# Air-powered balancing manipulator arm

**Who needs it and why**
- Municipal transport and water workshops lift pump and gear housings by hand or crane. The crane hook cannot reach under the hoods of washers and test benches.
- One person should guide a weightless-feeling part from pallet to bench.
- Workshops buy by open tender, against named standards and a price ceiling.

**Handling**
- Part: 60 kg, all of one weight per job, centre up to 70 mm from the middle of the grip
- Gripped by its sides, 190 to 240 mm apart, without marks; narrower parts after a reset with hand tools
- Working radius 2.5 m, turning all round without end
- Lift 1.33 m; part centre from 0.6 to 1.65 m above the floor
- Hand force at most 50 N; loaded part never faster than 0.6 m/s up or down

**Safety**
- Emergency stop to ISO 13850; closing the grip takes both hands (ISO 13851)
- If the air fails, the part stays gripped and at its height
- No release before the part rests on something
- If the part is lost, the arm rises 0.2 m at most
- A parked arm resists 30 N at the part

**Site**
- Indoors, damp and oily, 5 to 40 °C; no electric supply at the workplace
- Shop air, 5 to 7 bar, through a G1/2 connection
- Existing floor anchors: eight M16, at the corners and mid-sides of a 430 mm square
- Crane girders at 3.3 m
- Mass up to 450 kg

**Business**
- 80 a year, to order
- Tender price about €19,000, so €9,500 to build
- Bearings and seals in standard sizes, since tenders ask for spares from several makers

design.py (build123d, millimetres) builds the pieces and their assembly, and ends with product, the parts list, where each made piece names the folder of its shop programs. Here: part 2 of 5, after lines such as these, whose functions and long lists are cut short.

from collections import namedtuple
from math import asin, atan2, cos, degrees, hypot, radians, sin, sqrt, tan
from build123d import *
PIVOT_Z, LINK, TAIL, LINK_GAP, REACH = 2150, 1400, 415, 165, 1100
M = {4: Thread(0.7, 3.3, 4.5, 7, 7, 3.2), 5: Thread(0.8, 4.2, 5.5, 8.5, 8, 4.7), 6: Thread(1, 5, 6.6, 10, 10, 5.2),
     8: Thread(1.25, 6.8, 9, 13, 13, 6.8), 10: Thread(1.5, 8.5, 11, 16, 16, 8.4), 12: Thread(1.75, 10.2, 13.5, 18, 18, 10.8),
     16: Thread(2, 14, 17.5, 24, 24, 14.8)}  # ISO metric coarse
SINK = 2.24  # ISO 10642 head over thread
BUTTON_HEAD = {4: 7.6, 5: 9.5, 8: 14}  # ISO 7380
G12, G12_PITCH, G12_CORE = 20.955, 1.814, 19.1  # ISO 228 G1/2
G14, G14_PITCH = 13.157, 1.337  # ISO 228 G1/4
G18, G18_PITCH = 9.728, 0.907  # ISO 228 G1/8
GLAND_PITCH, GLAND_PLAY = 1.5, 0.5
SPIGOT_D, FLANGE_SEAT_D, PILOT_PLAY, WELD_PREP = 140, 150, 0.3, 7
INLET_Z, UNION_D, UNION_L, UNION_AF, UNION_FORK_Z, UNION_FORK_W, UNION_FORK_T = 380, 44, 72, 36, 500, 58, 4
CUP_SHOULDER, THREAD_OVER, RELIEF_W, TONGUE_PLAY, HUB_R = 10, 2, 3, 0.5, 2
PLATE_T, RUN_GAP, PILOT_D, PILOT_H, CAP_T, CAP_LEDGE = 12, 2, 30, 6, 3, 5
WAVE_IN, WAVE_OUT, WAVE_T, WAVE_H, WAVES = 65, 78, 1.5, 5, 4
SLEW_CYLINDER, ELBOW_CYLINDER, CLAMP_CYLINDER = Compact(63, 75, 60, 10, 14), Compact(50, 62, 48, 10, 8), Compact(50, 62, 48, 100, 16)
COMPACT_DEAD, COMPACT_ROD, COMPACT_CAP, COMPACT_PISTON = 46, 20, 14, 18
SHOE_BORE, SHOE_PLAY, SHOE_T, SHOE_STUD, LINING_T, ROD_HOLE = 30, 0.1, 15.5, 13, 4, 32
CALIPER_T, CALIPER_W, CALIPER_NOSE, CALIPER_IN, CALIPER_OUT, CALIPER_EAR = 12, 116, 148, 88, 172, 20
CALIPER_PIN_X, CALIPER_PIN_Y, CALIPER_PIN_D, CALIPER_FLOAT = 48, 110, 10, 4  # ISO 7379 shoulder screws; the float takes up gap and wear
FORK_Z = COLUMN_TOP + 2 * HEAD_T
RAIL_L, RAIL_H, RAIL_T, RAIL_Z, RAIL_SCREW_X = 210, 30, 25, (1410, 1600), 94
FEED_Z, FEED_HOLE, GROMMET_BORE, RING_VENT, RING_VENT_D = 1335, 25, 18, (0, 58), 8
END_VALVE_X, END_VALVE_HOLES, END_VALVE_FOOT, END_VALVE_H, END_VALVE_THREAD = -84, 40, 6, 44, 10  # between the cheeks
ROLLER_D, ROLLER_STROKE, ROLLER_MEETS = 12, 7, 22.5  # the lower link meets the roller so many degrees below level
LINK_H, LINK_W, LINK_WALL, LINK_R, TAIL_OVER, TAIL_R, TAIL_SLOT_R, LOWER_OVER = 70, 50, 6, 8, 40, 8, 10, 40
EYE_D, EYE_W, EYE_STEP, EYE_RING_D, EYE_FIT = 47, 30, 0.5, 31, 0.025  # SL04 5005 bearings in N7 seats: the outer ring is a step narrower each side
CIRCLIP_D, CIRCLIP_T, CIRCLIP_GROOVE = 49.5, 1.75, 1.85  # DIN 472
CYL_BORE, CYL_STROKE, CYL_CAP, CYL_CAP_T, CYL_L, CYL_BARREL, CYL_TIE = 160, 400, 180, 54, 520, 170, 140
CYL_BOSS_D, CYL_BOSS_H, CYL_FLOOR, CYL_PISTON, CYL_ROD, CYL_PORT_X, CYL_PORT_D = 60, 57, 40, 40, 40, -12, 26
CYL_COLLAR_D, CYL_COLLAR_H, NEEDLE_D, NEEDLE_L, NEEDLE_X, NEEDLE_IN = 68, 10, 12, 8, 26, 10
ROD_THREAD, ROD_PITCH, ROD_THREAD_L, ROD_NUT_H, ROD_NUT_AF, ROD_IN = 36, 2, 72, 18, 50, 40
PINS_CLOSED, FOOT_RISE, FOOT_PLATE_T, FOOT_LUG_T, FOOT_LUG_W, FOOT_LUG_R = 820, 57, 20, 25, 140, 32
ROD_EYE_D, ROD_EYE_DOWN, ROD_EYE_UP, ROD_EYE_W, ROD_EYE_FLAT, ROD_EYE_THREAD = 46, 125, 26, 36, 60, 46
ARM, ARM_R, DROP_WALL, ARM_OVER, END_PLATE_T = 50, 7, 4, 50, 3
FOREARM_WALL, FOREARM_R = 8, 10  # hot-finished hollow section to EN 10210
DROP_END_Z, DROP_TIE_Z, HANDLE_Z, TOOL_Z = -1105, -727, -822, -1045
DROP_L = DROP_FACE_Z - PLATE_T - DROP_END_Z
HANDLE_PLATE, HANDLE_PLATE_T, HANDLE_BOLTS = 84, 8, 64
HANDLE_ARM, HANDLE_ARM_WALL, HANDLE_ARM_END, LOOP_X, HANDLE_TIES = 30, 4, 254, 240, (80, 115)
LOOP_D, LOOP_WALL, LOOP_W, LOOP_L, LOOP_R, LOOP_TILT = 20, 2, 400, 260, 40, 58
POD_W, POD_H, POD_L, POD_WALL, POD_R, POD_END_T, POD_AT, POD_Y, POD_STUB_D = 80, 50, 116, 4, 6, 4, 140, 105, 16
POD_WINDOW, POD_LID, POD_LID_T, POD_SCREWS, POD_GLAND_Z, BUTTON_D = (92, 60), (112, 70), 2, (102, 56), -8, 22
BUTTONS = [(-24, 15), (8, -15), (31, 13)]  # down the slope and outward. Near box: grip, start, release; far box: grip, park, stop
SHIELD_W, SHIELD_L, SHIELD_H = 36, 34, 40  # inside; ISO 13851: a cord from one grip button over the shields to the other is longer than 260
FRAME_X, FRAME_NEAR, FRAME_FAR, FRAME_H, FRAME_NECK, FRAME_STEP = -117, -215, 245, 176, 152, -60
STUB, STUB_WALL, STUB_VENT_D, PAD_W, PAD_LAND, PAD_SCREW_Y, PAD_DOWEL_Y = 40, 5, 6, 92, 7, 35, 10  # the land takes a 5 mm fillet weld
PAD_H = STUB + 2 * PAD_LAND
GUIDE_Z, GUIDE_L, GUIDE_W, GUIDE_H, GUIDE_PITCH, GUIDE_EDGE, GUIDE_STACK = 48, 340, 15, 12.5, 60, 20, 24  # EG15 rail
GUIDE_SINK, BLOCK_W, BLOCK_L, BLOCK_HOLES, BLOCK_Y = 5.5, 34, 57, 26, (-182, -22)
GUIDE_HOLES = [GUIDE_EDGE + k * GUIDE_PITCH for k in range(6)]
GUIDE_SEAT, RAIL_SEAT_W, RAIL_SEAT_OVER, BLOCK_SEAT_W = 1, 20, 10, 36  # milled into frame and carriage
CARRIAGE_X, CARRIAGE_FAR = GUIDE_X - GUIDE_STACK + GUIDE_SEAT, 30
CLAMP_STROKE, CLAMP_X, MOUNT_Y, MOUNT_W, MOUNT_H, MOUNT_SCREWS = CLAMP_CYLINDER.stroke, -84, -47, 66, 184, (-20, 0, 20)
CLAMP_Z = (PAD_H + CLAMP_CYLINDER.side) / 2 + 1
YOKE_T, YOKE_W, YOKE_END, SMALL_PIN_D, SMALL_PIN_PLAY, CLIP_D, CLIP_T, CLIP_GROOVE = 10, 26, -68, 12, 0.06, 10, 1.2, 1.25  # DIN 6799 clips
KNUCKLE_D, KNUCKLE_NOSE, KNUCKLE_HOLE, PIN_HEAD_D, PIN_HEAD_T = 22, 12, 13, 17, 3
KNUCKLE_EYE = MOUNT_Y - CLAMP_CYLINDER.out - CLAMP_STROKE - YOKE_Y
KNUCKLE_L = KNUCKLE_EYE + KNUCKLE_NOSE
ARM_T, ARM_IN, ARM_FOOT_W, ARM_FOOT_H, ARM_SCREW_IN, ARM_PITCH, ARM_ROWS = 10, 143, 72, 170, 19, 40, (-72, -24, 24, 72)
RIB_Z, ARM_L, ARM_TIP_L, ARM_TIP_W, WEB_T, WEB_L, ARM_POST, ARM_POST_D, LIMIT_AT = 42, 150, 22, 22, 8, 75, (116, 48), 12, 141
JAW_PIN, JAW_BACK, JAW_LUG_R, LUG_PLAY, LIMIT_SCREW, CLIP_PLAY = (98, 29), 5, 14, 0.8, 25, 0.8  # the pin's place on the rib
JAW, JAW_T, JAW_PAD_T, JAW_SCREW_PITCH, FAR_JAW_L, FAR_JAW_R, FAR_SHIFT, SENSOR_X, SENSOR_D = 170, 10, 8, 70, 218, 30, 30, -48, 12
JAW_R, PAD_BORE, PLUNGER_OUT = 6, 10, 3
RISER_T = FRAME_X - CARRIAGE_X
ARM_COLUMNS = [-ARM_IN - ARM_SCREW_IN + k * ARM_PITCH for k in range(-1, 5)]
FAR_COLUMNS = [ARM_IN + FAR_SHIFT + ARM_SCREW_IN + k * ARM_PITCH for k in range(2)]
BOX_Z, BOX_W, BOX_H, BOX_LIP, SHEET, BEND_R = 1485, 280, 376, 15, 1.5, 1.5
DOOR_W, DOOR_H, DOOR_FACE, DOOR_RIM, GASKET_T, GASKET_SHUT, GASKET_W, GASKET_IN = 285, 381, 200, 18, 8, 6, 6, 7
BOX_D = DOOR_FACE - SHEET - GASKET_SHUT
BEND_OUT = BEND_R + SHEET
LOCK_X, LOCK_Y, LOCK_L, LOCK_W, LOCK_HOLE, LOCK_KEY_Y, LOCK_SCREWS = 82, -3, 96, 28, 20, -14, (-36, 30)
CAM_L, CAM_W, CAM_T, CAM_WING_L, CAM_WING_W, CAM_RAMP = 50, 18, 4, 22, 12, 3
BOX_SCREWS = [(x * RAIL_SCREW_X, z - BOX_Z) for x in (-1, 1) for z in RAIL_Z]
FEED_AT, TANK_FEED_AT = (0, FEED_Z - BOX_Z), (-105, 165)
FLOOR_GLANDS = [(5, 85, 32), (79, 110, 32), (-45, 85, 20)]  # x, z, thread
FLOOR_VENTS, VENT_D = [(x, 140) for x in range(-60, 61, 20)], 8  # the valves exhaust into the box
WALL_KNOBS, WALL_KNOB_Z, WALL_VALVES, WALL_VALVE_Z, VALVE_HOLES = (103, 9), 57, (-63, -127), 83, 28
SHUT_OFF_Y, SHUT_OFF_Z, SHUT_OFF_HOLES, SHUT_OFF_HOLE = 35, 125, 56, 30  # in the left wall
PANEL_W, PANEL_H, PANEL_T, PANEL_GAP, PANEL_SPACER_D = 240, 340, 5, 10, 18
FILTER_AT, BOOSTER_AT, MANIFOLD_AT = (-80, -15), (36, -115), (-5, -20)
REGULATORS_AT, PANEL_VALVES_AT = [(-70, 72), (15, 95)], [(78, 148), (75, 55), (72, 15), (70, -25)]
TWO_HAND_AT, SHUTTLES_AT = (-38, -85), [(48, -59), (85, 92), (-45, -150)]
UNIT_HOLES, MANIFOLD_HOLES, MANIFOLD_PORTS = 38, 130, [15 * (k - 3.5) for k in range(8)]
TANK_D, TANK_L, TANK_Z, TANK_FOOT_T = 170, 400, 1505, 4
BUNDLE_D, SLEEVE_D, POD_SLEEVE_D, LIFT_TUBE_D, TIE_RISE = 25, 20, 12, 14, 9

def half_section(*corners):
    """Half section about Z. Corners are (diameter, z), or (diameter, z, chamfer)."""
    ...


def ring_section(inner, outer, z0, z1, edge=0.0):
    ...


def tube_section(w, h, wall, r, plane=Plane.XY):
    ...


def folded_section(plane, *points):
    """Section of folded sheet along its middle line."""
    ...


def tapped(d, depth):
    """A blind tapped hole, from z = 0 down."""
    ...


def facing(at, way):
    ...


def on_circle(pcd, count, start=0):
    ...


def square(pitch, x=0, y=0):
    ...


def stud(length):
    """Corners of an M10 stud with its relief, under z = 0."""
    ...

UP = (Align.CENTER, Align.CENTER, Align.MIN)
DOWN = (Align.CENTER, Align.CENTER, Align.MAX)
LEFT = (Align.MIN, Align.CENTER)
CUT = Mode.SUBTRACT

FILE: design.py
def make_end_plate():
    with BuildPart() as p:
        with BuildSketch():
            RectangleRounded(ARM - 2, ARM - 2, FOREARM_R - 1)
        extrude(amount=END_PLATE_T)
    return p.part


def make_drop_tube():
    with BuildPart() as p:
        extrude(tube_section(ARM, ARM, DROP_WALL, ARM_R), amount=DROP_L)
        with Locations(facing((-ARM / 2, 0, DROP_TIE_Z - DROP_END_Z), (-1, 0, 0))):
            Hole(2, DROP_WALL + 1)
        with Locations(facing((-ARM / 2, 0, TOOL_Z - DROP_END_Z), (-1, 0, 0))):
            Hole(STUB_VENT_D / 2, DROP_WALL + 1)  # vents the stub
    return p.part


def make_handle_plate():
    with BuildPart() as p:
        with BuildSketch():
            RectangleRounded(HANDLE_PLATE, HANDLE_PLATE, 5)
        extrude(amount=HANDLE_PLATE_T)
        with Locations(*square(HANDLE_BOLTS)):
            Hole(M[8].clear / 2)
    return p.part


HANDLE_ARM_START = ARM / 2 + HANDLE_PLATE_T


def make_handle_arm():
    with BuildPart() as p:
        extrude(tube_section(HANDLE_ARM, HANDLE_ARM, HANDLE_ARM_WALL, POD_R, Plane.YZ.offset(HANDLE_ARM_START)), amount=HANDLE_ARM_END - HANDLE_ARM_START)
        with Locations(*[facing((x, HANDLE_ARM / 2, 0), (0, 1, 0)) for x in HANDLE_TIES]):
            Hole(2, HANDLE_ARM_WALL + 1)  # hose ties
    return p.part


def make_handle_loop():
    """x runs down the slope; both ends are welded to the handle arm's sides."""
    half, end = LOOP_W / 2, HANDLE_ARM / 2
    with BuildPart() as p:
        with BuildLine() as path:
            FilletPolyline((0, end), (0, half), (LOOP_L, half), (LOOP_L, -half), (0, -half), (0, -end), radius=LOOP_R)
        with BuildSketch(Plane((0, end, 0), z_dir=(0, 1, 0))):
            Circle(LOOP_D / 2)
            Circle(LOOP_D / 2 - LOOP_WALL, mode=CUT)
        sweep(path=path.line)
    return p.part


POD_HOLES = [(x * POD_SCREWS[0] / 2, y * POD_SCREWS[1] / 2) for x in (-1, 1) for y in (-1, 1)]
LID_BUTTONS = [[(x, side * y) for x, y in BUTTONS] for side in (-1, 1)]
POD_STUB_L = LOOP_W / 2 - LOOP_D / 2 - POD_Y - POD_W / 2


def make_button_box():
    with BuildPart() as p:
        extrude(tube_section(POD_W, POD_H, POD_WALL, POD_R, Plane.YZ), amount=POD_L / 2, both=True)
        with BuildSketch(Plane.XY.offset(POD_H / 2)):
            RectangleRounded(*POD_WINDOW, 6)
        extrude(amount=-POD_WALL, mode=CUT)
        with Locations(*[(x, y, POD_H / 2) for x, y in POD_HOLES]):
            Hole(2, POD_WALL + 1)
    return p.part


def make_button_box_end():
    with BuildPart() as p:
        with BuildSketch():
            RectangleRounded(POD_H - 1, POD_W - 1, POD_R)
        extrude(amount=POD_END_T)
    return p.part


def make_button_box_head():
    with BuildPart() as p:
        add(make_button_box_end())
        with Locations((POD_GLAND_Z, 0)):
            Hole(10)  # M20 x 1.5 gland
    return p.part


def pod_lid(buttons):
    with BuildPart() as p:
        with BuildSketch():
            RectangleRounded(*POD_LID, 4)
        extrude(amount=POD_LID_T)
        with Locations(*POD_HOLES):
            Hole(M[4].clear / 2)
        with Locations(*buttons):
            Hole((BUTTON_D + PILOT_PLAY) / 2)  # IEC 60947-5-1, 22 mm
    return p.part


def make_button_lid():
    return pod_lid(LID_BUTTONS[0])


def make_stop_lid():
    return pod_lid(LID_BUTTONS[1])


def make_button_shield():
    """Stands round a grip button, open toward +x, where the thumb comes in from the loop's side"""
    side = (SHIELD_W + SHEET) / 2
    tip = SHIELD_L - SHIELD_W / 2
    with BuildPart() as p:
        extrude(folded_section(Plane.XY, (tip, -side), (-side, -side), (-side, side), (tip, side)), amount=SHIELD_H, dir=(0, 0, 1))
    return p.part


def make_button_stub():
    with BuildPart() as p:
        Cylinder(POD_STUB_D / 2, POD_STUB_L, align=UP)
    return p.part


# ================================================================ clamp: its upright plates lie with x along the stroke and y up
STUB_L = -FRAME_X - PLATE_T - ARM / 2
PAD_SCREWS, PAD_DOWELS = [(y * PAD_SCREW_Y, 0) for y in (-1, 1)], [(y * PAD_DOWEL_Y, 0) for y in (-1, 1)]
GUIDE_SCREWS = [(FRAME_NEAR + y, z * GUIDE_Z) for y in GUIDE_HOLES for z in (-1, 1)]
BLOCK_SCREWS = [at for y in BLOCK_Y for z in (-1, 1) for at in square(BLOCK_HOLES, y, z * GUIDE_Z)]
MOUNT_HOLES = [(MOUNT_Y - PLATE_T / 2, z) for z in MOUNT_SCREWS]
ARM_HOLES = [(y, z) for y in ARM_COLUMNS for z in ARM_ROWS]
FAR_HOLES = [(y, z) for y in FAR_COLUMNS for z in ARM_ROWS]
FOOT_HOLES = [(ARM_SCREW_IN + k * ARM_PITCH, z) for k in range(2) for z in ARM_ROWS]
JAW_HOLES = [(x * JAW_SCREW_PITCH, y * JAW_SCREW_PITCH) for x in (-1, 0, 1) for y in (-1, 0, 1)]
BLOCK_BORE, BLOCK_BORE_DEPTH = 8, 5
# The lower guide is the master: its rail lies on its seat's lower flank, and the carriage's flank on its blocks. The upper one is free in its seats, and is set by it.
RAIL_SEATS = [(RAIL_SEAT_W - GUIDE_W) / 2 - GUIDE_Z, GUIDE_Z]
BLOCK_SEATS = [(BLOCK_W - BLOCK_SEAT_W) / 2 - GUIDE_Z, GUIDE_Z]
RAIL_SEAT_END, RAIL_SEAT_R = FRAME_NEAR + GUIDE_L + RAIL_SEAT_OVER, 7


def make_tool_stub():
    with BuildPart() as p:
        extrude(tube_section(STUB, STUB, STUB_WALL, ARM_R), amount=STUB_L)
    return p.part


def make_tool_pad():
    with BuildPart() as p:
        with BuildSketch():
            RectangleRounded(PAD_W, PAD_H, 3)
        extrude(amount=PLATE_T)
        with Locations(*PAD_SCREWS):
            Hole(M[10].clear / 2)  # screwed from this side, the clamp comes off whole
        with Locations(*PAD_DOWELS):
            Hole(3)
    return p.part


def make_frame_plate():
    with BuildPart() as p:
        with BuildSketch():
            with Locations((FRAME_NEAR, 0)):
                RectangleRounded(FRAME_FAR - FRAME_NEAR, FRAME_NECK, 3, align=LEFT)
            with Locations((FRAME_STEP, 0)):
                RectangleRounded(FRAME_FAR - FRAME_STEP, FRAME_H, 3, align=LEFT)
        extrude(amount=PLATE_T)
        with BuildSketch():
            with Locations(*[(RAIL_SEAT_END, z) for z in RAIL_SEATS]):
                RectangleRounded(GUIDE_L + 2 * RAIL_SEAT_OVER, RAIL_SEAT_W, RAIL_SEAT_R, align=(Align.MAX, Align.CENTER))
        extrude(amount=GUIDE_SEAT, mode=CUT)
        for size, places in ((4, GUIDE_SCREWS), (8, FAR_HOLES), (10, PAD_SCREWS), (6, PAD_DOWELS), (M[6].clear, MOUNT_HOLES)):
            with Locations(*places):
                Hole(size / 2)
    return p.part


def make_carriage_plate():
    with BuildPart() as p:
        with BuildSketch():
            with Locations((FRAME_NEAR, 0)):
                Rectangle(CARRIAGE_FAR - FRAME_NEAR, FRAME_H, align=LEFT)
        extrude(amount=PLATE_T)
        with Locations(*[(FRAME_NEAR, z, PLATE_T) for z in BLOCK_SEATS]):
            Box(CARRIAGE_FAR - FRAME_NEAR, BLOCK_SEAT_W, GUIDE_SEAT, align=(Align.MIN, Align.CENTER, Align.MAX), mode=CUT)
        with Locations(*ARM_HOLES):
            Hole(4)
        with Locations(*[(x, y, 0) for x, y in BLOCK_SCREWS]), Locations(Rot(180, 0, 0)):
            CounterBoreHole(M[4].clear / 2, BLOCK_BORE / 2, BLOCK_BORE_DEPTH)
    return p.part


def make_yoke_bar():
    """The pin is at the origin."""
    with BuildPart() as p:
        with BuildSketch() as s:
            with Locations((CARRIAGE_X - CLAMP_X, 0)):
                Rectangle(YOKE_END - CARRIAGE_X, YOKE_W, align=LEFT)
            fillet(s.vertices().group_by(Axis.X)[-1], 5)
        extrude(amount=YOKE_T)
        Hole(SMALL_PIN_D / 2)
    return p.part


def clevis_pin(grip):
    """The head lies on z = 0, and the clip just under the grip."""
    d, groove = SMALL_PIN_D - SMALL_PIN_PLAY, -grip - CLIP_PLAY
    with BuildPart() as p:
        revolve(half_section((0, groove - 5), (d, groove - 5, 1), (d, groove - CLIP_GROOVE), (CLIP_D, groove - CLIP_GROOVE), (CLIP_D, groove), (d, groove),
                             (d, 0), (PIN_HEAD_D, 0), (PIN_HEAD_D, PIN_HEAD_T, 0.5), (0, PIN_HEAD_T)), Axis.Z)
    return p.part


def make_yoke_pin():
    return clevis_pin(FRAME_H)


def make_jaw_pin():
    return clevis_pin(2 * (RIB_Z + ARM_T))


def make_knuckle():
    with BuildPart() as p:
        revolve(half_section(*stud(SHOE_STUD), (KNUCKLE_D, 0, 0.5), (KNUCKLE_D, KNUCKLE_L, 2), (0, KNUCKLE_L)), Axis.Z)
        with Locations(facing((0, 0, KNUCKLE_EYE), (1, 0, 0))):
            Hole(KNUCKLE_HOLE / 2)
    return p.part


MOUNT_RODS = [(CLAMP_X - FRAME_X, z * CLAMP_Z) for z in (-1, 1)]
MOUNT_THREAD = 15


def make_cylinder_mount():
    with BuildPart() as p:
        with BuildSketch():
            Rectangle(MOUNT_W, MOUNT_H, align=LEFT)
            with Locations(*MOUNT_RODS):
                Circle(KNUCKLE_D / 2 + 2, mode=CUT)
        extrude(amount=PLATE_T)
        with Locations(*[at for rod in MOUNT_RODS for at in square(CLAMP_CYLINDER.holes, *rod)]):
            Hole(M[8].clear / 2)
        with Locations(*[facing((0, z, PLATE_T / 2), (-1, 0, 0)) for z in MOUNT_SCREWS]):
            add(tapped(6, MOUNT_THREAD), mode=CUT)
    return p.part


def arm_footprint(t):
    with BuildPart() as p:
        Box(ARM_FOOT_W, ARM_FOOT_H, t, align=(Align.MIN, Align.CENTER, Align.MIN))
        with Locations(*FOOT_HOLES):
            Hole(M[8].clear / 2)
    return p.part


def make_arm_foot():
    return arm_footprint(ARM_T)


def make_jaw_riser():
    return arm_footprint(RISER_T)


def make_arm_rib():
    """x runs out from the foot, y away from the jaw."""
    neck = ARM_L - ARM_TIP_L
    with BuildPart() as p:
        with BuildSketch():
            Polygon((0, 0), (ARM_L, 0), (ARM_L, ARM_TIP_W), (neck + 4, ARM_TIP_W), (neck, ARM_FOOT_W - 14), (0, ARM_FOOT_W - 4), align=None)
        extrude(amount=ARM_T)
        with Locations(JAW_PIN):
            Hole(SMALL_PIN_D / 2)
        with Locations(facing((LIMIT_AT, 0, ARM_T / 2), (0, 1, 0))):
            Hole(3)
    return p.part


def make_arm_web():
    with BuildPart() as p:
        Box(WEB_L, 2 * RIB_Z, WEB_T, align=(Align.MIN, Align.CENTER, Align.MIN))
    return p.part


def make_arm_post():
    with BuildPart() as p:
        Cylinder(ARM_POST_D / 2, 2 * RIB_Z)
    return p.part


def make_jaw_plate():
    with BuildPart() as p:
        with BuildSketch():
            RectangleRounded(JAW, JAW, JAW_R)
        extrude(amount=JAW_T)
        with Locations(*JAW_HOLES):
            Hole(2.5)
        with Locations((SENSOR_X, 0)):
            Hole(SENSOR_D / 2)
    return p.part


def make_far_jaw_plate():
    with BuildPart() as p:
        with BuildSketch() as s:
            with Locations((-JAW / 2, 0)):
                Rectangle(FAR_JAW_L, JAW, align=LEFT)
            fillet(s.vertices().group_by(Axis.X)[-1], FAR_JAW_R)
            fillet(s.vertices().group_by(Axis.X)[0], JAW_R)
        extrude(amount=JAW_T)
        with Locations(*JAW_HOLES):
            Hole(2.5)
    return p.part


def make_jaw_lug():
    """The pin is at the origin; the jaw plate lies on the +y edge."""
    with BuildPart() as p:
        with BuildSketch():
            Circle(JAW_LUG_R)
            Rectangle(2 * JAW_LUG_R, JAW_PIN[1] + JAW_BACK, align=(Align.CENTER, Align.MIN))
        extrude(amount=ARM_T)
        Hole(SMALL_PIN_D / 2)
    return p.part


def make_far_jaw_pad():
    with BuildPart() as p:
        with BuildSketch():
            RectangleRounded(JAW, JAW, JAW_R)
        extrude(amount=JAW_PAD_T)
        with Locations(*[(x, y, JAW_PAD_T) for x, y in JAW_HOLES]):
            CounterBoreHole(M[5].clear / 2, PAD_BORE / 2, JAW_PAD_T / 2)
    return p.part


def make_jaw_pad():
    with BuildPart() as p:
        add(make_far_jaw_pad())
        with Locations((SENSOR_X, 0)):
            Hole(SENSOR_D / 2 + 1)
    return p.part


# ================================================================ control box
SHELL_H = BOX_H - 2 * SHEET
WALL_SCREWS = [(y, WALL_VALVE_Z + k * VALVE_HOLES / 2) for y in WALL_VALVES for k in (-1, 1)]
SHUT_OFF_SCREWS = [SHUT_OFF_Y + k * SHUT_OFF_HOLES / 2 for k in (-1, 1)]
KNOB_HOLE = 12.5
LIP_W = BOX_W - 2 * BOX_LIP - 1


def make_box_shell():
    x, front, back = BOX_W / 2 - SHEET / 2, BOX_D - SHEET / 2, SHEET / 2
    lip = BOX_W / 2 - BOX_LIP
    with BuildPart() as p:
        extrude(folded_section(Plane.XZ, (-lip, front), (-x, front), (-x, back), (x, back), (x, front), (lip, front)), amount=SHELL_H / 2, both=True)
        with Locations(*BOX_SCREWS):
            Hole(M[8].clear / 2, 2 * SHEET)
        with Locations(FEED_AT, TANK_FEED_AT):
            Hole(FEED_HOLE / 2, 2 * SHEET)
        with Locations(*[facing((x, y, WALL_KNOB_Z), (1, 0, 0)) for y in WALL_KNOBS]):
            Hole(KNOB_HOLE / 2, SHEET)
        with Locations(*[facing((x, y, z), (1, 0, 0)) for y, z in WALL_SCREWS], *[facing((-x, y, SHUT_OFF_Z), (-1, 0, 0)) for y in SHUT_OFF_SCREWS]):
            Hole(M[4].clear / 2, SHEET)
        with Locations(facing((-x, SHUT_OFF_Y, SHUT_OFF_Z), (-1, 0, 0))):
            Hole(SHUT_OFF_HOLE / 2, SHEET)
    return p.part


def make_box_top():
    """Lies in XY with y toward the door; the lip points up."""
    with BuildPart() as p:
        with BuildSketch() as s:
            Rectangle(BOX_W, BOX_D - BEND_OUT, align=(Align.CENTER, Align.MIN))
            fillet(s.vertices().group_by(Axis.Y)[0], BEND_OUT)
        extrude(amount=SHEET)
        extrude(folded_section(Plane.YZ, (BOX_D - 10, SHEET / 2), (BOX_D - SHEET / 2, SHEET / 2), (BOX_D - SHEET / 2, BOX_LIP)), amount=LIP_W / 2, both=True)
    return p.part


def make_box_floor():
    with BuildPart() as p:
        add(make_box_top())
        for x, depth, thread in FLOOR_GLANDS:
            with Locations((-x, depth)):
                Hole((thread + GLAND_PLAY) / 2)
        with Locations(*FLOOR_VENTS):
            Hole(VENT_D / 2)
    return p.part


def make_door():
    """The face lies on z = 0; the rim points up. Its four corners are welded shut"""
    x, y = DOOR_W / 2 - SHEET / 2, DOOR_H / 2 - SHEET / 2
    with BuildPart() as p:
        extrude(folded_section(Plane.XZ, (-x, DOOR_RIM), (-x, SHEET / 2), (x, SHEET / 2), (x, DOOR_RIM)), amount=DOOR_H / 2 - BEND_OUT, both=True)
        extrude(folded_section(Plane.YZ, (-y, DOOR_RIM), (-y, SHEET / 2), (y, SHEET / 2), (y, DOOR_RIM)), amount=DOOR_W / 2 - BEND_OUT, both=True)
        with Locations((LOCK_X, -LOCK_Y - LOCK_KEY_Y)):
            Hole(LOCK_HOLE / 2, 2 * SHEET)
        with Locations(*[(LOCK_X, -LOCK_Y - y) for y in LOCK_SCREWS]):
            Hole(M[4].clear / 2, 2 * SHEET)
    return p.part


def make_door_gasket():  # soft sponge, squeezed by a quarter
    with BuildPart() as p:
        with BuildSketch():
            RectangleRounded(BOX_W - GASKET_IN, BOX_H - GASKET_IN, 4)
            RectangleRounded(BOX_W - GASKET_IN - 2 * GASKET_W, BOX_H - GASKET_IN - 2 * GASKET_W, 3, mode=CUT)
        extrude(amount=GASKET_T)
    return p.part


def lock_cam_blank():
    with BuildPart() as p:
        with BuildSketch() as s:
            root, wing, edge = -CAM_W / 2, CAM_L - CAM_WING_L, CAM_W / 2 + CAM_WING_W
            Polygon((root, root), (CAM_L, root), (CAM_L, edge), (wing, edge), (wing - CAM_WING_W, -root), (root, -root), align=None)
            fillet(s.vertices().group_by(Axis.X)[0] + s.vertices().group_by(Axis.X)[-1], 4)
            Rectangle(8.2, 8.2, mode=CUT)
        extrude(amount=CAM_T)
    return p.part


def make_lock_cam():
    """The ramp on its wing goes under the box's lip first, and draws the door home"""
    edge = CAM_W / 2 + CAM_WING_W
    with BuildPart() as p:
        add(lock_cam_blank())
        with BuildSketch(Plane.YZ):
            Polygon((CAM_W / 2, CAM_T), (edge, CAM_T - CAM_RAMP), (edge, CAM_T), align=None)
        extrude(amount=CAM_L, mode=CUT)
    return p.part


def pair(at, pitch, upright=False):
    return [(at[0], at[1] + k * pitch / 2) if upright else (at[0] + k * pitch / 2, at[1]) for k in (-1, 1)]


UNIT_SCREWS = [s for at in (FILTER_AT, BOOSTER_AT, *REGULATORS_AT) for s in pair(at, UNIT_HOLES)]
VALVE_SCREWS = [s for at in PANEL_VALVES_AT + SHUTTLES_AT for s in pair(at, VALVE_HOLES)] + pair(TWO_HAND_AT, VALVE_HOLES, True) + pair(MANIFOLD_AT, MANIFOLD_HOLES, True)


def make_valve_plate():
    with BuildPart() as p:
        with BuildSketch():
            RectangleRounded(PANEL_W, PANEL_H, 6)
            with Locations(TANK_FEED_AT):
                Rectangle(40, 40, mode=CUT)
            with Locations(FEED_AT):
                Circle(FEED_HOLE / 2, mode=CUT)
        extrude(amount=PANEL_T)
        for size, places in ((M[8].clear, BOX_SCREWS), (5, UNIT_SCREWS), (4, VALVE_SCREWS)):
            with Locations(*places):
                Hole(size / 2)
    return p.part


def make_plate_spacer():
    with BuildPart() as p:
        revolve(ring_section(M[8].clear, PANEL_SPACER_D, 0, PANEL_GAP), Axis.Z)
    return p.part


# ================================================================ bought: fasteners
def socket(af, z, depth):
    with BuildSketch(Plane.XY.offset(z)) as s:
        RegularPolygon(af / 2, 6, major_radius=False)
    with BuildPart() as recess:
        extrude(s.sketch, amount=-depth)
    return recess.part


def make_cap_screw(d, length):
    with BuildPart() as p:
        revolve(half_section((0, -length), (d, -length, 0.5), (d, 0), (M[d].head, 0), (M[d].head, d, d / 10), (0, d)), Axis.Z)
        add(socket(round(0.82 * d), d, 0.55 * d), mode=CUT)
    return p.part


def make_sunk_screw(d, length):
    with BuildPart() as p:
        revolve(half_section((0, -length), (d, -length, 0.5), (d, -(SINK - 1) * d / 2), (SINK * d, 0), (0, 0)), Axis.Z)
        add(socket(round(0.62 * d), 0, 0.4 * d), mode=CUT)
    return p.part


def make_button_screw(d, length):
    head = BUTTON_HEAD[d]
    with BuildPart() as p:
        revolve(half_section((0, -length), (d, -length, 0.5), (d, 0), (head, 0), (head, 0.1 * d), (0.8 * head, 0.38 * d), (0.8 * d, 0.55 * d), (0, 0.55 * d)), Axis.Z)
        add(socket(0.6 * d, 0.55 * d, 0.35 * d), mode=CUT)
    return p.part


def make_shoulder_screw():
    """z = 0 where the shoulder seats"""
    d, top = CALIPER_PIN_D - 0.04, CALIPER_T + CALIPER_FLOAT
    with BuildPart() as p:
        revolve(half_section((0, -13), (8, -13, 0.5), (8, 0), (d, 0), (d, top), (16, top), (16, top + 7, 0.8), (0, top + 7)), Axis.Z)
        add(socket(5, top + 7, 4), mode=CUT)
    return p.part


def hex_nut(d, af, h):
    with BuildPart() as p:
        with BuildSketch():
            RegularPolygon(af / 2, 6, major_radius=False)
        extrude(amount=h)
        revolve(half_section((d, 0), (af - 0.2, 0), (1.2 * af, 0.06 * af), (1.2 * af, h - 0.06 * af), (af - 0.2, h), (d, h)), Axis.Z, mode=Mode.INTERSECT)
    return p.part


def make_nut(d):
    return hex_nut(d, M[d].nut_af, M[d].nut_h)


def make_lock_nut(d):
    with BuildPart() as p:
        add(make_nut(d))
        revolve(half_section((d, M[d].nut_h), (1.5 * d, M[d].nut_h), (1.3 * d, 1.15 * d), (d, 1.15 * d)), Axis.Z)
    return p.part


def make_spring_pin(d, length):
    """As it sits in its hole"""
    with BuildPart() as p:
        revolve(half_section((0.6 * d, 0), (d, 0, 0.1 * d), (d, length, 0.1 * d), (0.6 * d, length)), Axis.Z)
        Box(d, 0.05 * d, length, align=(Align.MIN, Align.CENTER, Align.MIN), mode=CUT)
    return p.part


def make_ring(inner, outer, height):
    with BuildPart() as p:
        revolve(ring_section(inner, outer, 0, height), Axis.Z)
    return p.part


def make_round(d, z0, z1, edge):
    with BuildPart() as p:
        revolve(half_section((0, z0), (d, z0, edge), (d, z1, edge), (0, z1)), Axis.Z)
    return p.part


def make_clip():
    with BuildPart() as p:
        with BuildSketch():
            Circle(10)
            Circle(CLIP_D / 2, mode=CUT)
            Polygon((0, -4.2), (10, -4.8), (10, 4.8), (0, 4.2), align=None, mode=CUT)
        extrude(amount=CLIP_T)
    return p.part


def make_circlip():
    with BuildPart() as p:
        with BuildSketch():
            Circle(CIRCLIP_D / 2)
            with Locations((1, 0)):
                Circle(CIRCLIP_D / 2 - 3.4, mode=CUT)
            Rectangle(CIRCLIP_D, 14, align=LEFT, mode=CUT)
            with Locations((18.3, 9.3), (18.3, -9.3)):
                Circle(2.9)
                Circle(1.25, mode=CUT)
        extrude(amount=CIRCLIP_T)
    return p.part


# ================================================================ bought: bearings, locknuts, seals
def race(s):
    """Diameters of a cup's raceway at its back and front."""
    return s.D - CUP_SHOULDER - 2, s.D - 4

def make_cone(s):
    """z = 0 at the cone's back face."""
    back, front = race(s)
    with BuildPart() as p:
        revolve(half_section((s.d, 0, 0.5), (s.seal_d, 0), (s.seal_d, 2), (front - 2, 2), (front, s.T - s.cup), (back, s.T), (s.d, s.T, 0.5)), Axis.Z)
    return p.part


def make_cup(s):
    back, front = race(s)
    with BuildPart() as p:
        revolve(half_section((front, s.T - s.cup), (s.D, s.T - s.cup, 0.5), (s.D, s.T, 1), (back, s.T)), Axis.Z)
    return p.part


def eye_race(play, step):
    """Where the rings of an SL04 bearing meet: a land on each side of the rows of rollers."""
    land, rollers = EYE_RING_D + 3 + play, EYE_RING_D + 9 + play
    return [(land, EYE_W - step), (land, EYE_W - 3 + play / 2), (rollers, EYE_W - 3 + play / 2), (rollers, 3 - play / 2), (land, 3 - play / 2), (land, step)]


def make_eye_ring(seat, play, step):
    with BuildPart() as p:
        revolve(half_section((seat, step, 0.5), (seat, EYE_W - step, 0.5), *eye_race(play, step)), Axis.Z)
    return p.part


def make_wave_spring():
    rise, steps = (WAVE_H - WAVE_T) / 2, 8 * WAVES
    with BuildPart() as p:
        for half in (0, 180):
            for a in (half + 180 * k / steps for k in range(steps + 1)):
                with BuildSketch(Plane.XZ.rotated((0, 0, a))):
                    with Locations(((WAVE_IN + WAVE_OUT) / 4, WAVE_H / 2 + rise * cos(radians(WAVES * a)))):
                        Rectangle((WAVE_OUT - WAVE_IN) / 2, WAVE_T)
            loft()
    return p.part


def make_locknut(s):
    with BuildPart() as p:
        revolve(half_section((s.d, 0), (s.nut_d, 0, 2), (s.nut_d, s.nut_h, 0.5), (s.d, s.nut_h)), Axis.Z)
        with PolarLocations(s.nut_d / 2, 4):
            Box(5, 6, s.nut_h, align=UP, mode=CUT)
    return p.part


def make_tab_washer(s):
    with BuildPart() as p:
        with BuildSketch():
            Circle(s.nut_d / 2 - 3)
            with PolarLocations(s.nut_d / 2 - 2, 12):
                Rectangle(5, 5)
            Circle(s.d / 2 + 0.1, mode=CUT)
            with Locations((s.tongue_r, 0)):
                Rectangle(s.d / 2 - s.tongue_r + 1, s.tongue_w, align=LEFT)
        extrude(amount=s.washer_t)
        with Locations((s.nut_d / 2 - 0.7, 0, 0)):
            Box(2.4, 5, s.nut_h / 2 + s.washer_t, align=UP)  # the tab that is bent into the nut
    return p.part


def make_lip_seal(s):
    d, w = s.seal_d, s.seal_w
    with BuildPart() as p:
        revolve(half_section((d + 2, 0), (s.D, 0), (s.D, w, 0.5), (s.D - 3, w), (s.D - 3, 2), (d + 5, 2), (d + 4, w - 1), (d, w - 1), (d, w - 3)), Axis.Z)
    return p.part


def make_grease_nipple():
    with BuildPart() as p:
        revolve(half_section((2, -6), (8, -6), (8, 0), (10, 0), (10, 4), (5, 5), (5, 7), (6.5, 8), (5, 11), (2, 11)), Axis.Z)
    return p.part


# ================================================================ bought: cylinders
CYL_MOUTHS = [(-1, CYL_CAP_T / 2, 1), (-1, CYL_L - CYL_CAP_T / 2, -1), (1, CYL_L - CYL_CAP_T / 2, -1)]  # side, height, way to the piston
CYL_NEEDLES = [(NEEDLE_X, -CYL_CAP / 2, z) for z in (CYL_CAP_T / 2 + NEEDLE_IN, CYL_L - CYL_CAP_T / 2 - NEEDLE_IN)]


def make_lift_cylinder():
    """z = 0 under the rear cap; the ports face -y. The front cap has a second port at the back"""
    with BuildPart() as p:
        with BuildSketch(Plane.XY, Plane.XY.offset(CYL_L - CYL_CAP_T)):
            RectangleRounded(CYL_CAP, CYL_CAP, 10)
        extrude(amount=CYL_CAP_T)
        revolve(half_section((0, 1), (CYL_BARREL, 1), (CYL_BARREL, CYL_L), (CYL_COLLAR_D, CYL_L), (CYL_COLLAR_D, CYL_L + CYL_COLLAR_H, 1),
                             (CYL_BOSS_D, CYL_L + CYL_COLLAR_H), (CYL_BOSS_D, CYL_L + CYL_BOSS_H, 3), (0, CYL_L + CYL_BOSS_H)), Axis.Z)
        with Locations(*square(CYL_TIE)):
            Cylinder(8, CYL_L, align=UP)
        with Locations(*[(x, y, CYL_L) for x, y in square(CYL_TIE)]):
            Hole(11, 8)
        with Locations(*square(CYL_TIE)):
            Hole(8, 30)
        with Locations((0, 0, CYL_FLOOR)):
            Cylinder(CYL_BORE / 2, CYL_STROKE + CYL_PISTON, align=UP, mode=CUT)
            Cylinder(CYL_ROD / 2 + 0.03, 2 * CYL_L, align=UP, mode=CUT)
        for side, z, inward in CYL_MOUTHS:
            with Locations(facing((CYL_PORT_X, side * CYL_CAP / 2, z), (0, side, 0))):
                Hole(CYL_PORT_D / 2, 18)  # G3/4
                Hole(8, 45)
            with Locations((CYL_PORT_X, side * (CYL_CAP / 2 - 40), z + inward * 10)):
                Hole(8, 10)
        with Locations(*[facing(at, (0, -1, 0)) for at in CYL_NEEDLES]):
            Hole(NEEDLE_D / 2, NEEDLE_L + 3)
    return p.part


def make_cushion_screw():
    with BuildPart() as p:
        add(make_round(NEEDLE_D, -NEEDLE_L, 0, 0.5))
        add(socket(4, 0, 4), mode=CUT)
    return p.part


CYL_Z = FOOT_RISE + FOOT_PLATE_T
ROD_L = PINS_CLOSED - CYL_Z - CYL_FLOOR - ROD_EYE_DOWN + ROD_IN


def make_lift_rod():
    shoulder = ROD_L - ROD_THREAD_L
    with BuildPart() as p:
        revolve(half_section((0, 0), (CYL_BORE - 0.1, 0, 2), (CYL_BORE - 0.1, CYL_PISTON, 2), (CYL_ROD, CYL_PISTON), (CYL_ROD, shoulder, 1),
                             (ROD_THREAD, shoulder), (ROD_THREAD, ROD_L, 2), (0, ROD_L)), Axis.Z)
    return p.part


COMPACT_PORT, COMPACT_THREAD, COMPACT_SINK, GRIP_VALVE_H, GRIP_PILOT = 9, 15, 8.5, 26, (16, 0, 7)
FITTING_L, BANJO_MOUTH, BRAKE_FITTING_LEAN = 12, (-18, 0, 16), 40


def compact_ports(c):
    """The front and the rear port: z points out of the cylinder's +x face, and x to its rear."""
    return [Pos(c.side / 2, 0, -z) * Rot(0, 90, 0) for z in (COMPACT_PORT, COMPACT_DEAD + c.stroke - COMPACT_PORT)]


def compact_cylinder(c, open_port):
    """z = 0 on the front face, the body below. One port is open for a valve, and the other has a push-in fitting."""
    length = COMPACT_DEAD + c.stroke
    with BuildPart() as p:
        with BuildSketch():
            RectangleRounded(c.side, c.side, 6)
            with Locations(*[at for k in (-1, 1) for at in ((-c.side / 2, 12 * k), (12 * k, c.side / 2), (12 * k, -c.side / 2))]):
                Circle(2.5, mode=CUT)
        extrude(amount=-length)
        with Locations(*square(c.holes)):
            Hole(M[8].core / 2)
            Hole(4, COMPACT_THREAD)
        with Locations(*[facing((x, y, -length), (0, 0, -1)) for x, y in square(c.holes)]):
            CounterBoreHole(4, 5.5, COMPACT_SINK, COMPACT_SINK + COMPACT_THREAD)
        with Locations(compact_ports(c)[1 - open_port]):
            Cylinder(6.5, FITTING_L, align=UP)
        with Locations(compact_ports(c)[open_port]):
            Hole(G18 / 2, 9)
        with Locations((0, 0, -COMPACT_CAP)):
            Cylinder(c.bore / 2, c.stroke + COMPACT_PISTON, align=DOWN, mode=CUT)
            Cylinder(COMPACT_ROD / 2 + 0.03, COMPACT_CAP, align=UP, mode=CUT)
    return p.part


def brake_fitting(c):
    """The mouth of the front port's elbow, which leans out past the valve in the rear port."""
    return compact_ports(c)[0] * Pos(0, 0, FITTING_L + 4) * Rot(0, 0, BRAKE_FITTING_LEAN) * Rot(0, 90, 0) * Pos(0, 0, 18)


def make_brake_cylinder(c):
    with BuildPart() as p:
        add(compact_cylinder(c, 1))
        with Locations(brake_fitting(c)):
            Cylinder(6, 22, align=DOWN)
    return p.part


def make_clamp_cylinder():
    return compact_cylinder(CLAMP_CYLINDER, 0)


def make_compact_rod(c):
    """z = 0 at the rod's end."""
    piston = -c.out - COMPACT_CAP - c.stroke
    with BuildPart() as p:
        revolve(half_section((0, piston - COMPACT_PISTON), (c.bore - 0.1, piston - COMPACT_PISTON), (c.bore - 0.1, piston), (COMPACT_ROD, piston),
                             (COMPACT_ROD, 0, 0.5), (10, 0), (10, -15), (0, -15)), Axis.Z)
    return p.part


def make_grip_valve():
    """z = 0 on the port's face; the pilot's mouth points to +x"""
    with BuildPart() as p:
        revolve(half_section((0, -7), (G18, -7, 0.5), (G18, 0), (14, 0), (14, GRIP_VALVE_H, 1), (0, GRIP_VALVE_H)), Axis.Z)
        with Locations(facing(GRIP_PILOT, (1, 0, 0))):
            Cylinder(4.5, GRIP_PILOT[0], align=DOWN)
    return p.part


def make_brake_check_valve():
    """The same with a banjo, whose mouth points to -x."""
    with BuildPart() as p:
        add(make_grip_valve())
        with Locations(facing(BANJO_MOUTH, (-1, 0, 0))):
            Cylinder(6, -BANJO_MOUTH[0], align=DOWN)
    return p.part


# ================================================================ bought: profile rails
def guide_profile(play):
    w, h = GUIDE_W / 2 + play, GUIDE_H + play
    half = [(w, 0), (w, 4), (w - 2, 6), (w - 2, 7.5), (w, 9.5), (w, h)]
    with BuildSketch(Plane.YZ) as s:
        Polygon(*half, *[(-y, z) for y, z in reversed(half)], align=None)
    return s.sketch


def make_guide_rail():
    with BuildPart() as p:
        extrude(guide_profile(0), amount=GUIDE_L)
        with Locations(*[(x, 0, GUIDE_H) for x in GUIDE_HOLES]):
            CounterBoreHole(M[4].clear / 2, 3.75, GUIDE_SINK)
    return p.part


def make_guide_block():
    with BuildPart() as p:
        with Locations((0, 0, GUIDE_STACK)):
            Box(BLOCK_L - 17, BLOCK_W, GUIDE_STACK - 4.5, align=DOWN)
        with Locations((0, 0, GUIDE_STACK - 1)):
            Box(BLOCK_L, BLOCK_W - 1, GUIDE_STACK - 5.5, align=DOWN)
        extrude(guide_profile(0.02), amount=BLOCK_L, both=True, mode=CUT)
        with Locations(*[(x, y, GUIDE_STACK) for x, y in square(BLOCK_HOLES)]):
            Hole(2, 7)
    return p.part


# ================================================================ bought: air parts
def ports(places, top, d=12):
    """Push-in fittings that point to +z."""
    with BuildPart() as p:
        with Locations(*[(x, y, top) for x, y in places]):
            Cylinder(d / 2, 14, align=DOWN)
    return p.part


UNIT_T, UNIT_PORT_X, UNIT_PORT_Z = 50, 33, 44
UNIT_PORTS = [(-UNIT_PORT_X, 0), (UNIT_PORT_X, 0)]


def regulator_body(port_d):
    with BuildPart() as p:
        Box(52, 36, UNIT_T, align=UP)
        with Locations((0, 0, UNIT_PORT_Z - 16)):
            Box(2 * UNIT_PORT_X + 14, 16, 16)
        add(ports(UNIT_PORTS, UNIT_PORT_Z, port_d))
        with Locations(*pair((0, 0), UNIT_HOLES)):
            Hole(M[5].clear / 2)
    return p.part


def upright_round(*corners):
    """A knob, bonnet or bowl about y, on a regulator's middle line."""
    with BuildPart() as p:
        revolve(half_section(*corners), Axis.Z)
    return Pos(0, 0, UNIT_T / 2 + 1) * Rot(-90, 0, 0) * p.part


def make_regulator(port_d=13):
    with BuildPart() as p:
        add(regulator_body(port_d))
        add(upright_round((0, 17), (44, 17), (30, 34), (20, 34), (20, 40), (32, 40), (32, 60, 3), (0, 60)))
        with Locations((0, 0, UNIT_T)):
            Cylinder(6, 10, align=UP)
        with Locations((0, 0, UNIT_T + 10)):
            Cylinder(14, 16, align=UP)  # gauge
    return p.part


def make_filter_regulator():
    with BuildPart() as p:
        add(make_regulator(18))
        add(upright_round((0, -17), (0, -120), (10, -120), (10, -108), (32, -104), (32, -50), (44, -44), (44, -17)))
    return p.part


BOOSTER_PILOT, THROTTLE_L = (0, 32), 34
BOOSTER_INLET, BOOSTER_EXHAUST = Pos(*UNIT_PORTS[0], UNIT_PORT_Z), facing((0, -26, UNIT_T / 2 + 1), (0, -1, 0))


def make_booster():
    with BuildPart() as p:
        add(regulator_body(20))
        add(upright_round((0, 17), (48, 17), (48, 28), (30, 40), (0, 40)))
        add(upright_round((0, -17), (0, -26), (40, -26), (40, -17)))
        add(ports([BOOSTER_PILOT], UNIT_T + 6))
        with Locations(BOOSTER_INLET, BOOSTER_EXHAUST):
            Cylinder(G14 / 2, 10, align=DOWN, mode=CUT)
    return p.part


def make_feed_throttle():
    """With a push-in mouth on top and its needle at the side"""
    with BuildPart() as p:
        revolve(half_section((0, -8), (G14, -8, 0.5), (G14, 0), (13.8, 0), (13.8, 8), (16, 8), (16, THROTTLE_L, 1), (0, THROTTLE_L)), Axis.Z)
        with Locations(facing((0, 0, 16), (0, -1, 0))):
            Cylinder(4, 20, align=UP)
    return p.part


def make_exhaust_throttle():
    with BuildPart() as p:
        revolve(half_section((0, -8), (G14, -8, 0.5), (G14, 0), (16, 0), (16, 18, 1), (7, 18), (7, 26, 0.5), (0, 26)), Axis.Z)
        add(hex_nut(8, 17, 6))
    return p.part


VALVE_T, VALVE_PORT_Z = 20, 32
VALVE_PORTS = [(-32, 0), (0, -10), (0, 10), (-26, 12), (26, 12), (32, 0)]
PILOT, PORT_P, PORT_A, PORT_B, PORT_R, FAR_PILOT = range(6)
SHUTTLE_PORTS = [(-6, -8), (6, -8), (0, 8)]  # two in, one out


def make_pilot_valve(*more):
    with BuildPart() as p:
        Box(48, 36, VALVE_T, align=UP)
        Box(78, 34, VALVE_T - 1, align=UP)
        add(ports([VALVE_PORTS[k] for k in (PILOT, PORT_P, PORT_A, *more)], VALVE_PORT_Z, 10))
        with Locations(*pair((0, 0), VALVE_HOLES)):
            Hole(M[4].clear / 2)
    return p.part


def make_shuttle_valve():
    with BuildPart() as p:
        Box(38, 26, VALVE_T, align=UP)
        add(ports(SHUTTLE_PORTS, VALVE_PORT_Z, 9))
        with Locations(*pair((0, 0), VALVE_HOLES)):
            Hole(M[4].clear / 2)
    return p.part


SHUT_OFF_PORTS, SHUT_OFF_PORT_Z = [(-11, 0), (11, 0)], 50


def make_shut_off_valve():
    """z = 0 on the wall's inner face; the knob, with its hole for a padlock, stands out below"""
    with BuildPart() as p:
        Box(44, 40, SHUT_OFF_PORT_Z - 12, align=UP)
        Box(SHUT_OFF_HOLES + 12, 16, VALVE_T, align=UP)
        add(ports(SHUT_OFF_PORTS, SHUT_OFF_PORT_Z, 18))
        Cylinder(SHUT_OFF_HOLE / 2 - 1, 10, align=DOWN)
        Box(SHUT_OFF_HOLE - 4, 8, 28, align=DOWN)
        with Locations(facing((0, 0, -20), (0, 1, 0))):
            Hole(4)
        with Locations(*pair((0, 0), SHUT_OFF_HOLES)):
            Hole(M[4].clear / 2)
    return p.part


MANIFOLD_INLET = (-24, 0)


def make_manifold():
    with BuildPart() as p:
        Box(24, MANIFOLD_HOLES + 14, VALVE_T, align=UP)
        with Locations((MANIFOLD_INLET[0] / 2, 0, 0)):
            Box(40, 20, VALVE_T, align=UP)
        add(ports([(0, y) for y in MANIFOLD_PORTS] + [MANIFOLD_INLET], VALVE_PORT_Z, 14))
        with Locations(*pair((0, 0), MANIFOLD_HOLES, True)):
            Hole(M[4].clear / 2)
    return p.part


def make_flow_control():
    """z = 0 on the wall's inner face, the knob above."""
    with BuildPart() as p:
        revolve(half_section((0, -22), (18, -22, 1), (18, 0), (12, 0), (12, 10), (6, 10), (6, 13), (11, 13), (11, 22, 1), (0, 22)), Axis.Z)
        with Locations(facing((0, 0, -12), (1, 0, 0))):
            Cylinder(6, 40)
    return p.part


LOCK_SLANT, BREAK_VALVE_L = 25, 32
LOCK_INLET, LOCK_PILOT = [Pos(x, -3, z) * Rot(0, 0, -LOCK_SLANT) * Rot(90, 0, 0) * Pos(0, 0, out) for x, z, out in ((-26, 30, 7), (-4, 45, 24))]
LOCK_GAUGE = facing((16, -12, 45), (0, -1, 0))  # plugged
LOCK_BLEED = Plane((-20, 45, 8), x_dir=(-1, 0, 0), z_dir=(0, 0, -1)).location  # on the cylinder's side, at the back


def make_lock_valve():
    """z = 0 on the cylinder's port face, y up."""
    with BuildPart() as p:
        revolve(half_section((0, -14), (CYL_PORT_D, -14, 1), (CYL_PORT_D, 0), (32, 0), (32, 8), (0, 8)), Axis.Z)
        with Locations((-4, 28, 30)):
            Box(66, 62, 44)
        with Locations((0, 0, 8)):
            Cylinder(15, 30, align=UP)
        with BuildSketch(Plane((29, 30, 30), x_dir=(0, 1, 0), z_dir=(1, 0, 0))):
            RegularPolygon(20, 6, major_radius=False)
        extrude(amount=12)
        with Locations(facing((2, 59, 30), (0, 1, 0))):
            Cylinder(20, 16, align=UP)
            Cylinder(11, 38, align=UP)
        for port, d, length in ((LOCK_INLET, 30, 16), (LOCK_PILOT, 12, 28), (LOCK_GAUGE, 10, 16)):
            with Locations(port):
                Cylinder(d / 2, length, align=DOWN)
        for port, d, depth in ((LOCK_INLET, G12, 13), (LOCK_BLEED, G18, 9)):
            with Locations(port):
                Cylinder(d / 2, depth, align=DOWN, mode=CUT)
    return p.part


def make_hose_break_valve():
    with BuildPart() as p:
        revolve(half_section((0, -10), (G12, -10, 1), (G12, 0), (24, 0), (24, BREAK_VALVE_L - 6, 1), (20, BREAK_VALVE_L - 6), (20, BREAK_VALVE_L, 1), (0, BREAK_VALVE_L)), Axis.Z)
        add(hex_nut(12, 26, 10))
    return p.part


DUMP_SIDE, DUMP_PILOT = 44, facing((30, 10, 59), (1, 0, 0))
DUMP_OUTLET = facing((0, -DUMP_SIDE / 2, 30), (0, -1, 0))
DUMP_GAUGE = Plane((DUMP_SIDE / 2, -4, 26), x_dir=(0, 1, 0), z_dir=(1, 0, 0)).location  # on the cylinder's side of the seat
INTERLOCK_L, INTERLOCK_PORTS = 48, dict(zip((PORT_A, PORT_P, PORT_B), on_circle(14, 3)))


def make_dump_valve():
    """z = 0 on the cylinder's back face, y up"""
    with BuildPart() as p:
        revolve(half_section((0, -14), (CYL_PORT_D, -14, 1), (CYL_PORT_D, 0), (32, 0), (32, 8), (40, 8), (40, 66, 2), (0, 66)), Axis.Z)
        with Locations((0, 0, 8)):
            Box(DUMP_SIDE, DUMP_SIDE, DUMP_SIDE, align=UP)
        with Locations(DUMP_PILOT):
            Cylinder(4.5, 20, align=DOWN)
        for port, d, depth in ((DUMP_OUTLET, G12, 13), (DUMP_GAUGE, G18, 9)):
            with Locations(port):
                Cylinder(d / 2, depth, align=DOWN, mode=CUT)
    return p.part


def make_relief_valve():
    with BuildPart() as p:
        revolve(half_section((0, -10), (G12, -10, 1), (G12, 0), (24, 0), (24, 12), (44, 12, 2), (44, 36, 2), (28, 44), (28, 66, 1), (12, 66), (12, 78, 1), (0, 78)), Axis.Z)
        add(hex_nut(12, 27, 10))
    return p.part


def make_interlock_valve():
    """It feels the pressure through its own thread; its three push-in mouths point to +z"""
    with BuildPart() as p:
        revolve(half_section((0, -7), (G18, -7, 0.5), (G18, 0), (13, 0), (13, 6), (26, 6, 1), (26, INTERLOCK_L - 10, 1), (0, INTERLOCK_L - 10)), Axis.Z)
        add(hex_nut(8, 14, 5))
        add(ports(INTERLOCK_PORTS.values(), INTERLOCK_L, 9))
    return p.part


PLUNGER_D, END_VALVE_PORTS = 10, [facing((25, y, 24), (1, 0, 0)) for y in (-6, 6)]
ROLLER_Z = PIVOT_Z - LINK_GAP + END_VALVE_X * tan(radians(ROLLER_MEETS)) - (LINK_H + ROLLER_D) / 2 / cos(radians(ROLLER_MEETS)) - FORK_Z
PLUNGER_Z = END_VALVE_H - 20


def make_end_valve():
    """z = 0 under its foot"""
    with BuildPart() as p:
        Box(30, END_VALVE_HOLES + 14, END_VALVE_FOOT, align=UP)
        Box(30, 24, END_VALVE_H, align=UP)
        with Locations(*END_VALVE_PORTS):
            Cylinder(4.5, 12, align=DOWN)
        with Locations((0, 0, PLUNGER_Z - ROLLER_STROKE)):
            Cylinder(PLUNGER_D / 2 + 0.03, END_VALVE_H, align=UP, mode=CUT)
        with Locations(*pair((0, 0), END_VALVE_HOLES, True)):
            Hole(M[5].clear / 2)
    return p.part


def make_end_plunger():
    """As its spring holds it out"""
    with BuildPart() as p:
        with Locations((0, 0, PLUNGER_Z)):
            Cylinder(PLUNGER_D / 2, ROLLER_Z - PLUNGER_Z, align=UP)
        with Locations(facing((0, 0, ROLLER_Z), (0, 1, 0))):
            Cylinder(ROLLER_D / 2, 5)
    return p.part


def make_silencer():
    with BuildPart() as p:
        revolve(half_section((12, -12), (CYL_PORT_D, -12, 1), (CYL_PORT_D, 0), (22, 0), (22, 5), (20, 12, 2), (0, 12), (0, 8), (12, 8)), Axis.Z)
        add(hex_nut(12, 30, 5))
    return p.part


TANK_PORT = (TANK_D / 2 + 16, TANK_FEED_AT[1] + BOX_Z - TANK_Z, TANK_FOOT_T + TANK_D / 2 - 1)


def make_air_receiver():
    """z = 0 under the feet, y up; with its safety valve above and its drain below."""
    r, straight, dish = TANK_D / 2, TANK_L / 2 - 35, 35
    with BuildPart() as vessel:
        for wall, mode in ((0, Mode.ADD), (2.5, CUT)):
            with BuildSketch(Plane.XZ) as s:
                Rectangle(r - wall, 2 * (straight + dish - wall), align=LEFT)
                fillet(s.vertices().group_by(Axis.X)[-1], dish - wall)
            revolve(axis=Axis.Z, mode=mode)
        for end in (-1, 1):
            revolve(ring_section(TANK_D - 2, TANK_D + 3, end * straight - 3, end * straight + 3, 0.5), Axis.Z)
            with Locations((0, 0, end * (TANK_L / 2 + 11))):
                Cylinder(9, 24)
    with BuildPart() as p:
        add(Pos(0, 0, TANK_PORT[2]) * Rot(-90, 0, 0) * vessel.part)
        with Locations(*[(0, z - TANK_Z) for z in RAIL_Z]):
            Box(RAIL_L, RAIL_H, TANK_FOOT_T, align=UP)
        with Locations(*[(x * RAIL_SCREW_X, z - TANK_Z) for x in (-1, 1) for z in RAIL_Z]):
            Hole(M[8].clear / 2, TANK_FOOT_T + 1)
        with Locations(facing(TANK_PORT, (1, 0, 0))):
            Cylinder(10, 17.5, align=DOWN)
    return p.part


def make_union_rotor():
    with BuildPart() as p:
        revolve(half_section((9, -12), (G12, -12, 1), (G12, 0), (18, 0), (18, 26), (24, 26), (24, 32), (9, 32)), Axis.Z)
        add(hex_nut(9, 24, 8))
    return p.part


def make_union_body():
    """With two flats, and a push-in mouth for 12 mm tube on its axis"""
    end = UNION_L - 16
    with BuildPart() as p:
        revolve(half_section((18.05, 9), (UNION_D, 9, 2), (UNION_D, end, 2), (21, end), (21, UNION_L, 1), (12, UNION_L), (12, end - 4), (9, end - 4),
                             (9, 32.05), (24.05, 32.05), (24.05, 25.95), (18.05, 25.95)), Axis.Z)
        with Locations(*[(k * (UNION_AF + UNION_D) / 2, 0, end) for k in (-1, 1)]):
            Box(UNION_D, UNION_D, 20, align=DOWN, mode=CUT)
    return p.part


INLET_IN = 28


def make_air_inlet():
    """Quick-coupling plug outside, push-in mouth inside"""
    with BuildPart() as p:
        revolve(half_section((12, -INLET_IN), (18, -INLET_IN, 1), (18, -10), (G12, -10), (G12, 0), (13, 0), (13, 18), (11, 19), (13, 22),
                             (12, 32, 1), (9, 32), (9, -10), (12, -10)), Axis.Z)
        add(hex_nut(9, 24, 10))
    return p.part


def make_push_fitting():
    with BuildPart() as p:
        revolve(half_section((9, -12), (G12, -12, 1), (G12, 0), (20, 0), (20, 22, 1), (12, 22), (12, 4), (9, 4)), Axis.Z)
        add(hex_nut(12, 24, 8))
    return p.part


SENSOR_BACK = 36


def make_part_sensor():
    """z = 0 on the jaw plate's back; the plunger points to +z."""
    with BuildPart() as p:
        revolve(half_section((0, -SENSOR_BACK), (14, -SENSOR_BACK, 1), (14, -24), (10, -24), (10, -20), (16, -20), (16, 0), (SENSOR_D, 0), (SENSOR_D, JAW_T + 3),
                             (5, JAW_T + 3), (5, JAW_T + JAW_PAD_T + PLUNGER_OUT, 1), (0, JAW_T + JAW_PAD_T + PLUNGER_OUT)), Axis.Z)
        add(FLIP * hex_nut(SENSOR_D, 17, 8))
    return p.part


BUTTON_DEPTH, BUTTON_PORTS = 20, {PORT_P: (0, -4), PORT_A: (0, 4)}
BUTTON_BODY = [(0, -BUTTON_DEPTH), (20, -BUTTON_DEPTH, 1), (20, -12), (BUTTON_D, -12), (BUTTON_D, 0), (29, 0)]


def make_push_button():
    """The cap lies 5 under the rim of its guard: a palm or a forearm can't press it"""
    with BuildPart() as p:
        revolve(half_section(*BUTTON_BODY, (29, 12, 1), (24, 12), (24, 3), (22, 3), (22, 7, 1), (0, 7)), Axis.Z)
    return p.part


def make_stop_button():
    with BuildPart() as p:
        revolve(half_section(*BUTTON_BODY, (29, 7, 1), (20, 7), (20, 16), (40, 16), (40, 27, 4), (0, 27)), Axis.Z)
    return p.part


def make_gland(thread, bore):
    with BuildPart() as p:
        add(hex_nut(bore, thread + 4, 4))
        revolve(half_section((bore, -8), (thread, -8), (thread, 7), (thread + 3, 7), (thread + 3, 17, 2), (bore, 17)), Axis.Z)
    return p.part


def make_grommet():
    with BuildPart() as p:
        revolve(half_section((GROMMET_BORE, -8), (FEED_HOLE, -8, 1), (FEED_HOLE, 0), (FEED_HOLE + 6, 0), (FEED_HOLE + 6, 2, 0.5), (GROMMET_BORE, 2)), Axis.Z)
    return p.part


TIE_RING_X = 12


def make_hose_tie(d):
    """Screw mount with its cable tie: the screw at the origin, the hose along x."""
    middle = TIE_RISE + d / 2
    with BuildPart() as p:
        with Locations((TIE_RING_X / 2 - 2, 0, 0)):
            Box(24, 14, 3, align=UP)
        with Locations((TIE_RING_X, 0, 0)):
            Box(6, 14, TIE_RISE + 1, align=UP)
        with BuildSketch(Plane.YZ.offset(TIE_RING_X - 3)):
            with Locations((0, middle)):
                Circle(d / 2 + 2)
            with Locations((d / 2 + 1.5, middle)):
                Rectangle(6, 7)
                Rectangle(2, 1.3 * d, align=(Align.CENTER, Align.MIN))
        extrude(amount=6)
        with Locations(facing((0, 0, middle), (1, 0, 0))):
            Hole(d / 2 + 0.2)
        Hole(M[4].clear / 2, 4)
    return p.part


def make_tube_plug():
    shank = HANDLE_ARM - 2 * HANDLE_ARM_WALL + 0.08
    with BuildPart() as p:
        with BuildSketch():
            RectangleRounded(HANDLE_ARM, HANDLE_ARM, POD_R)
        extrude(amount=3)
        extrude(tube_section(shank, shank, 1.5, POD_R - HANDLE_ARM_WALL + 1), amount=-10)
    return p.part
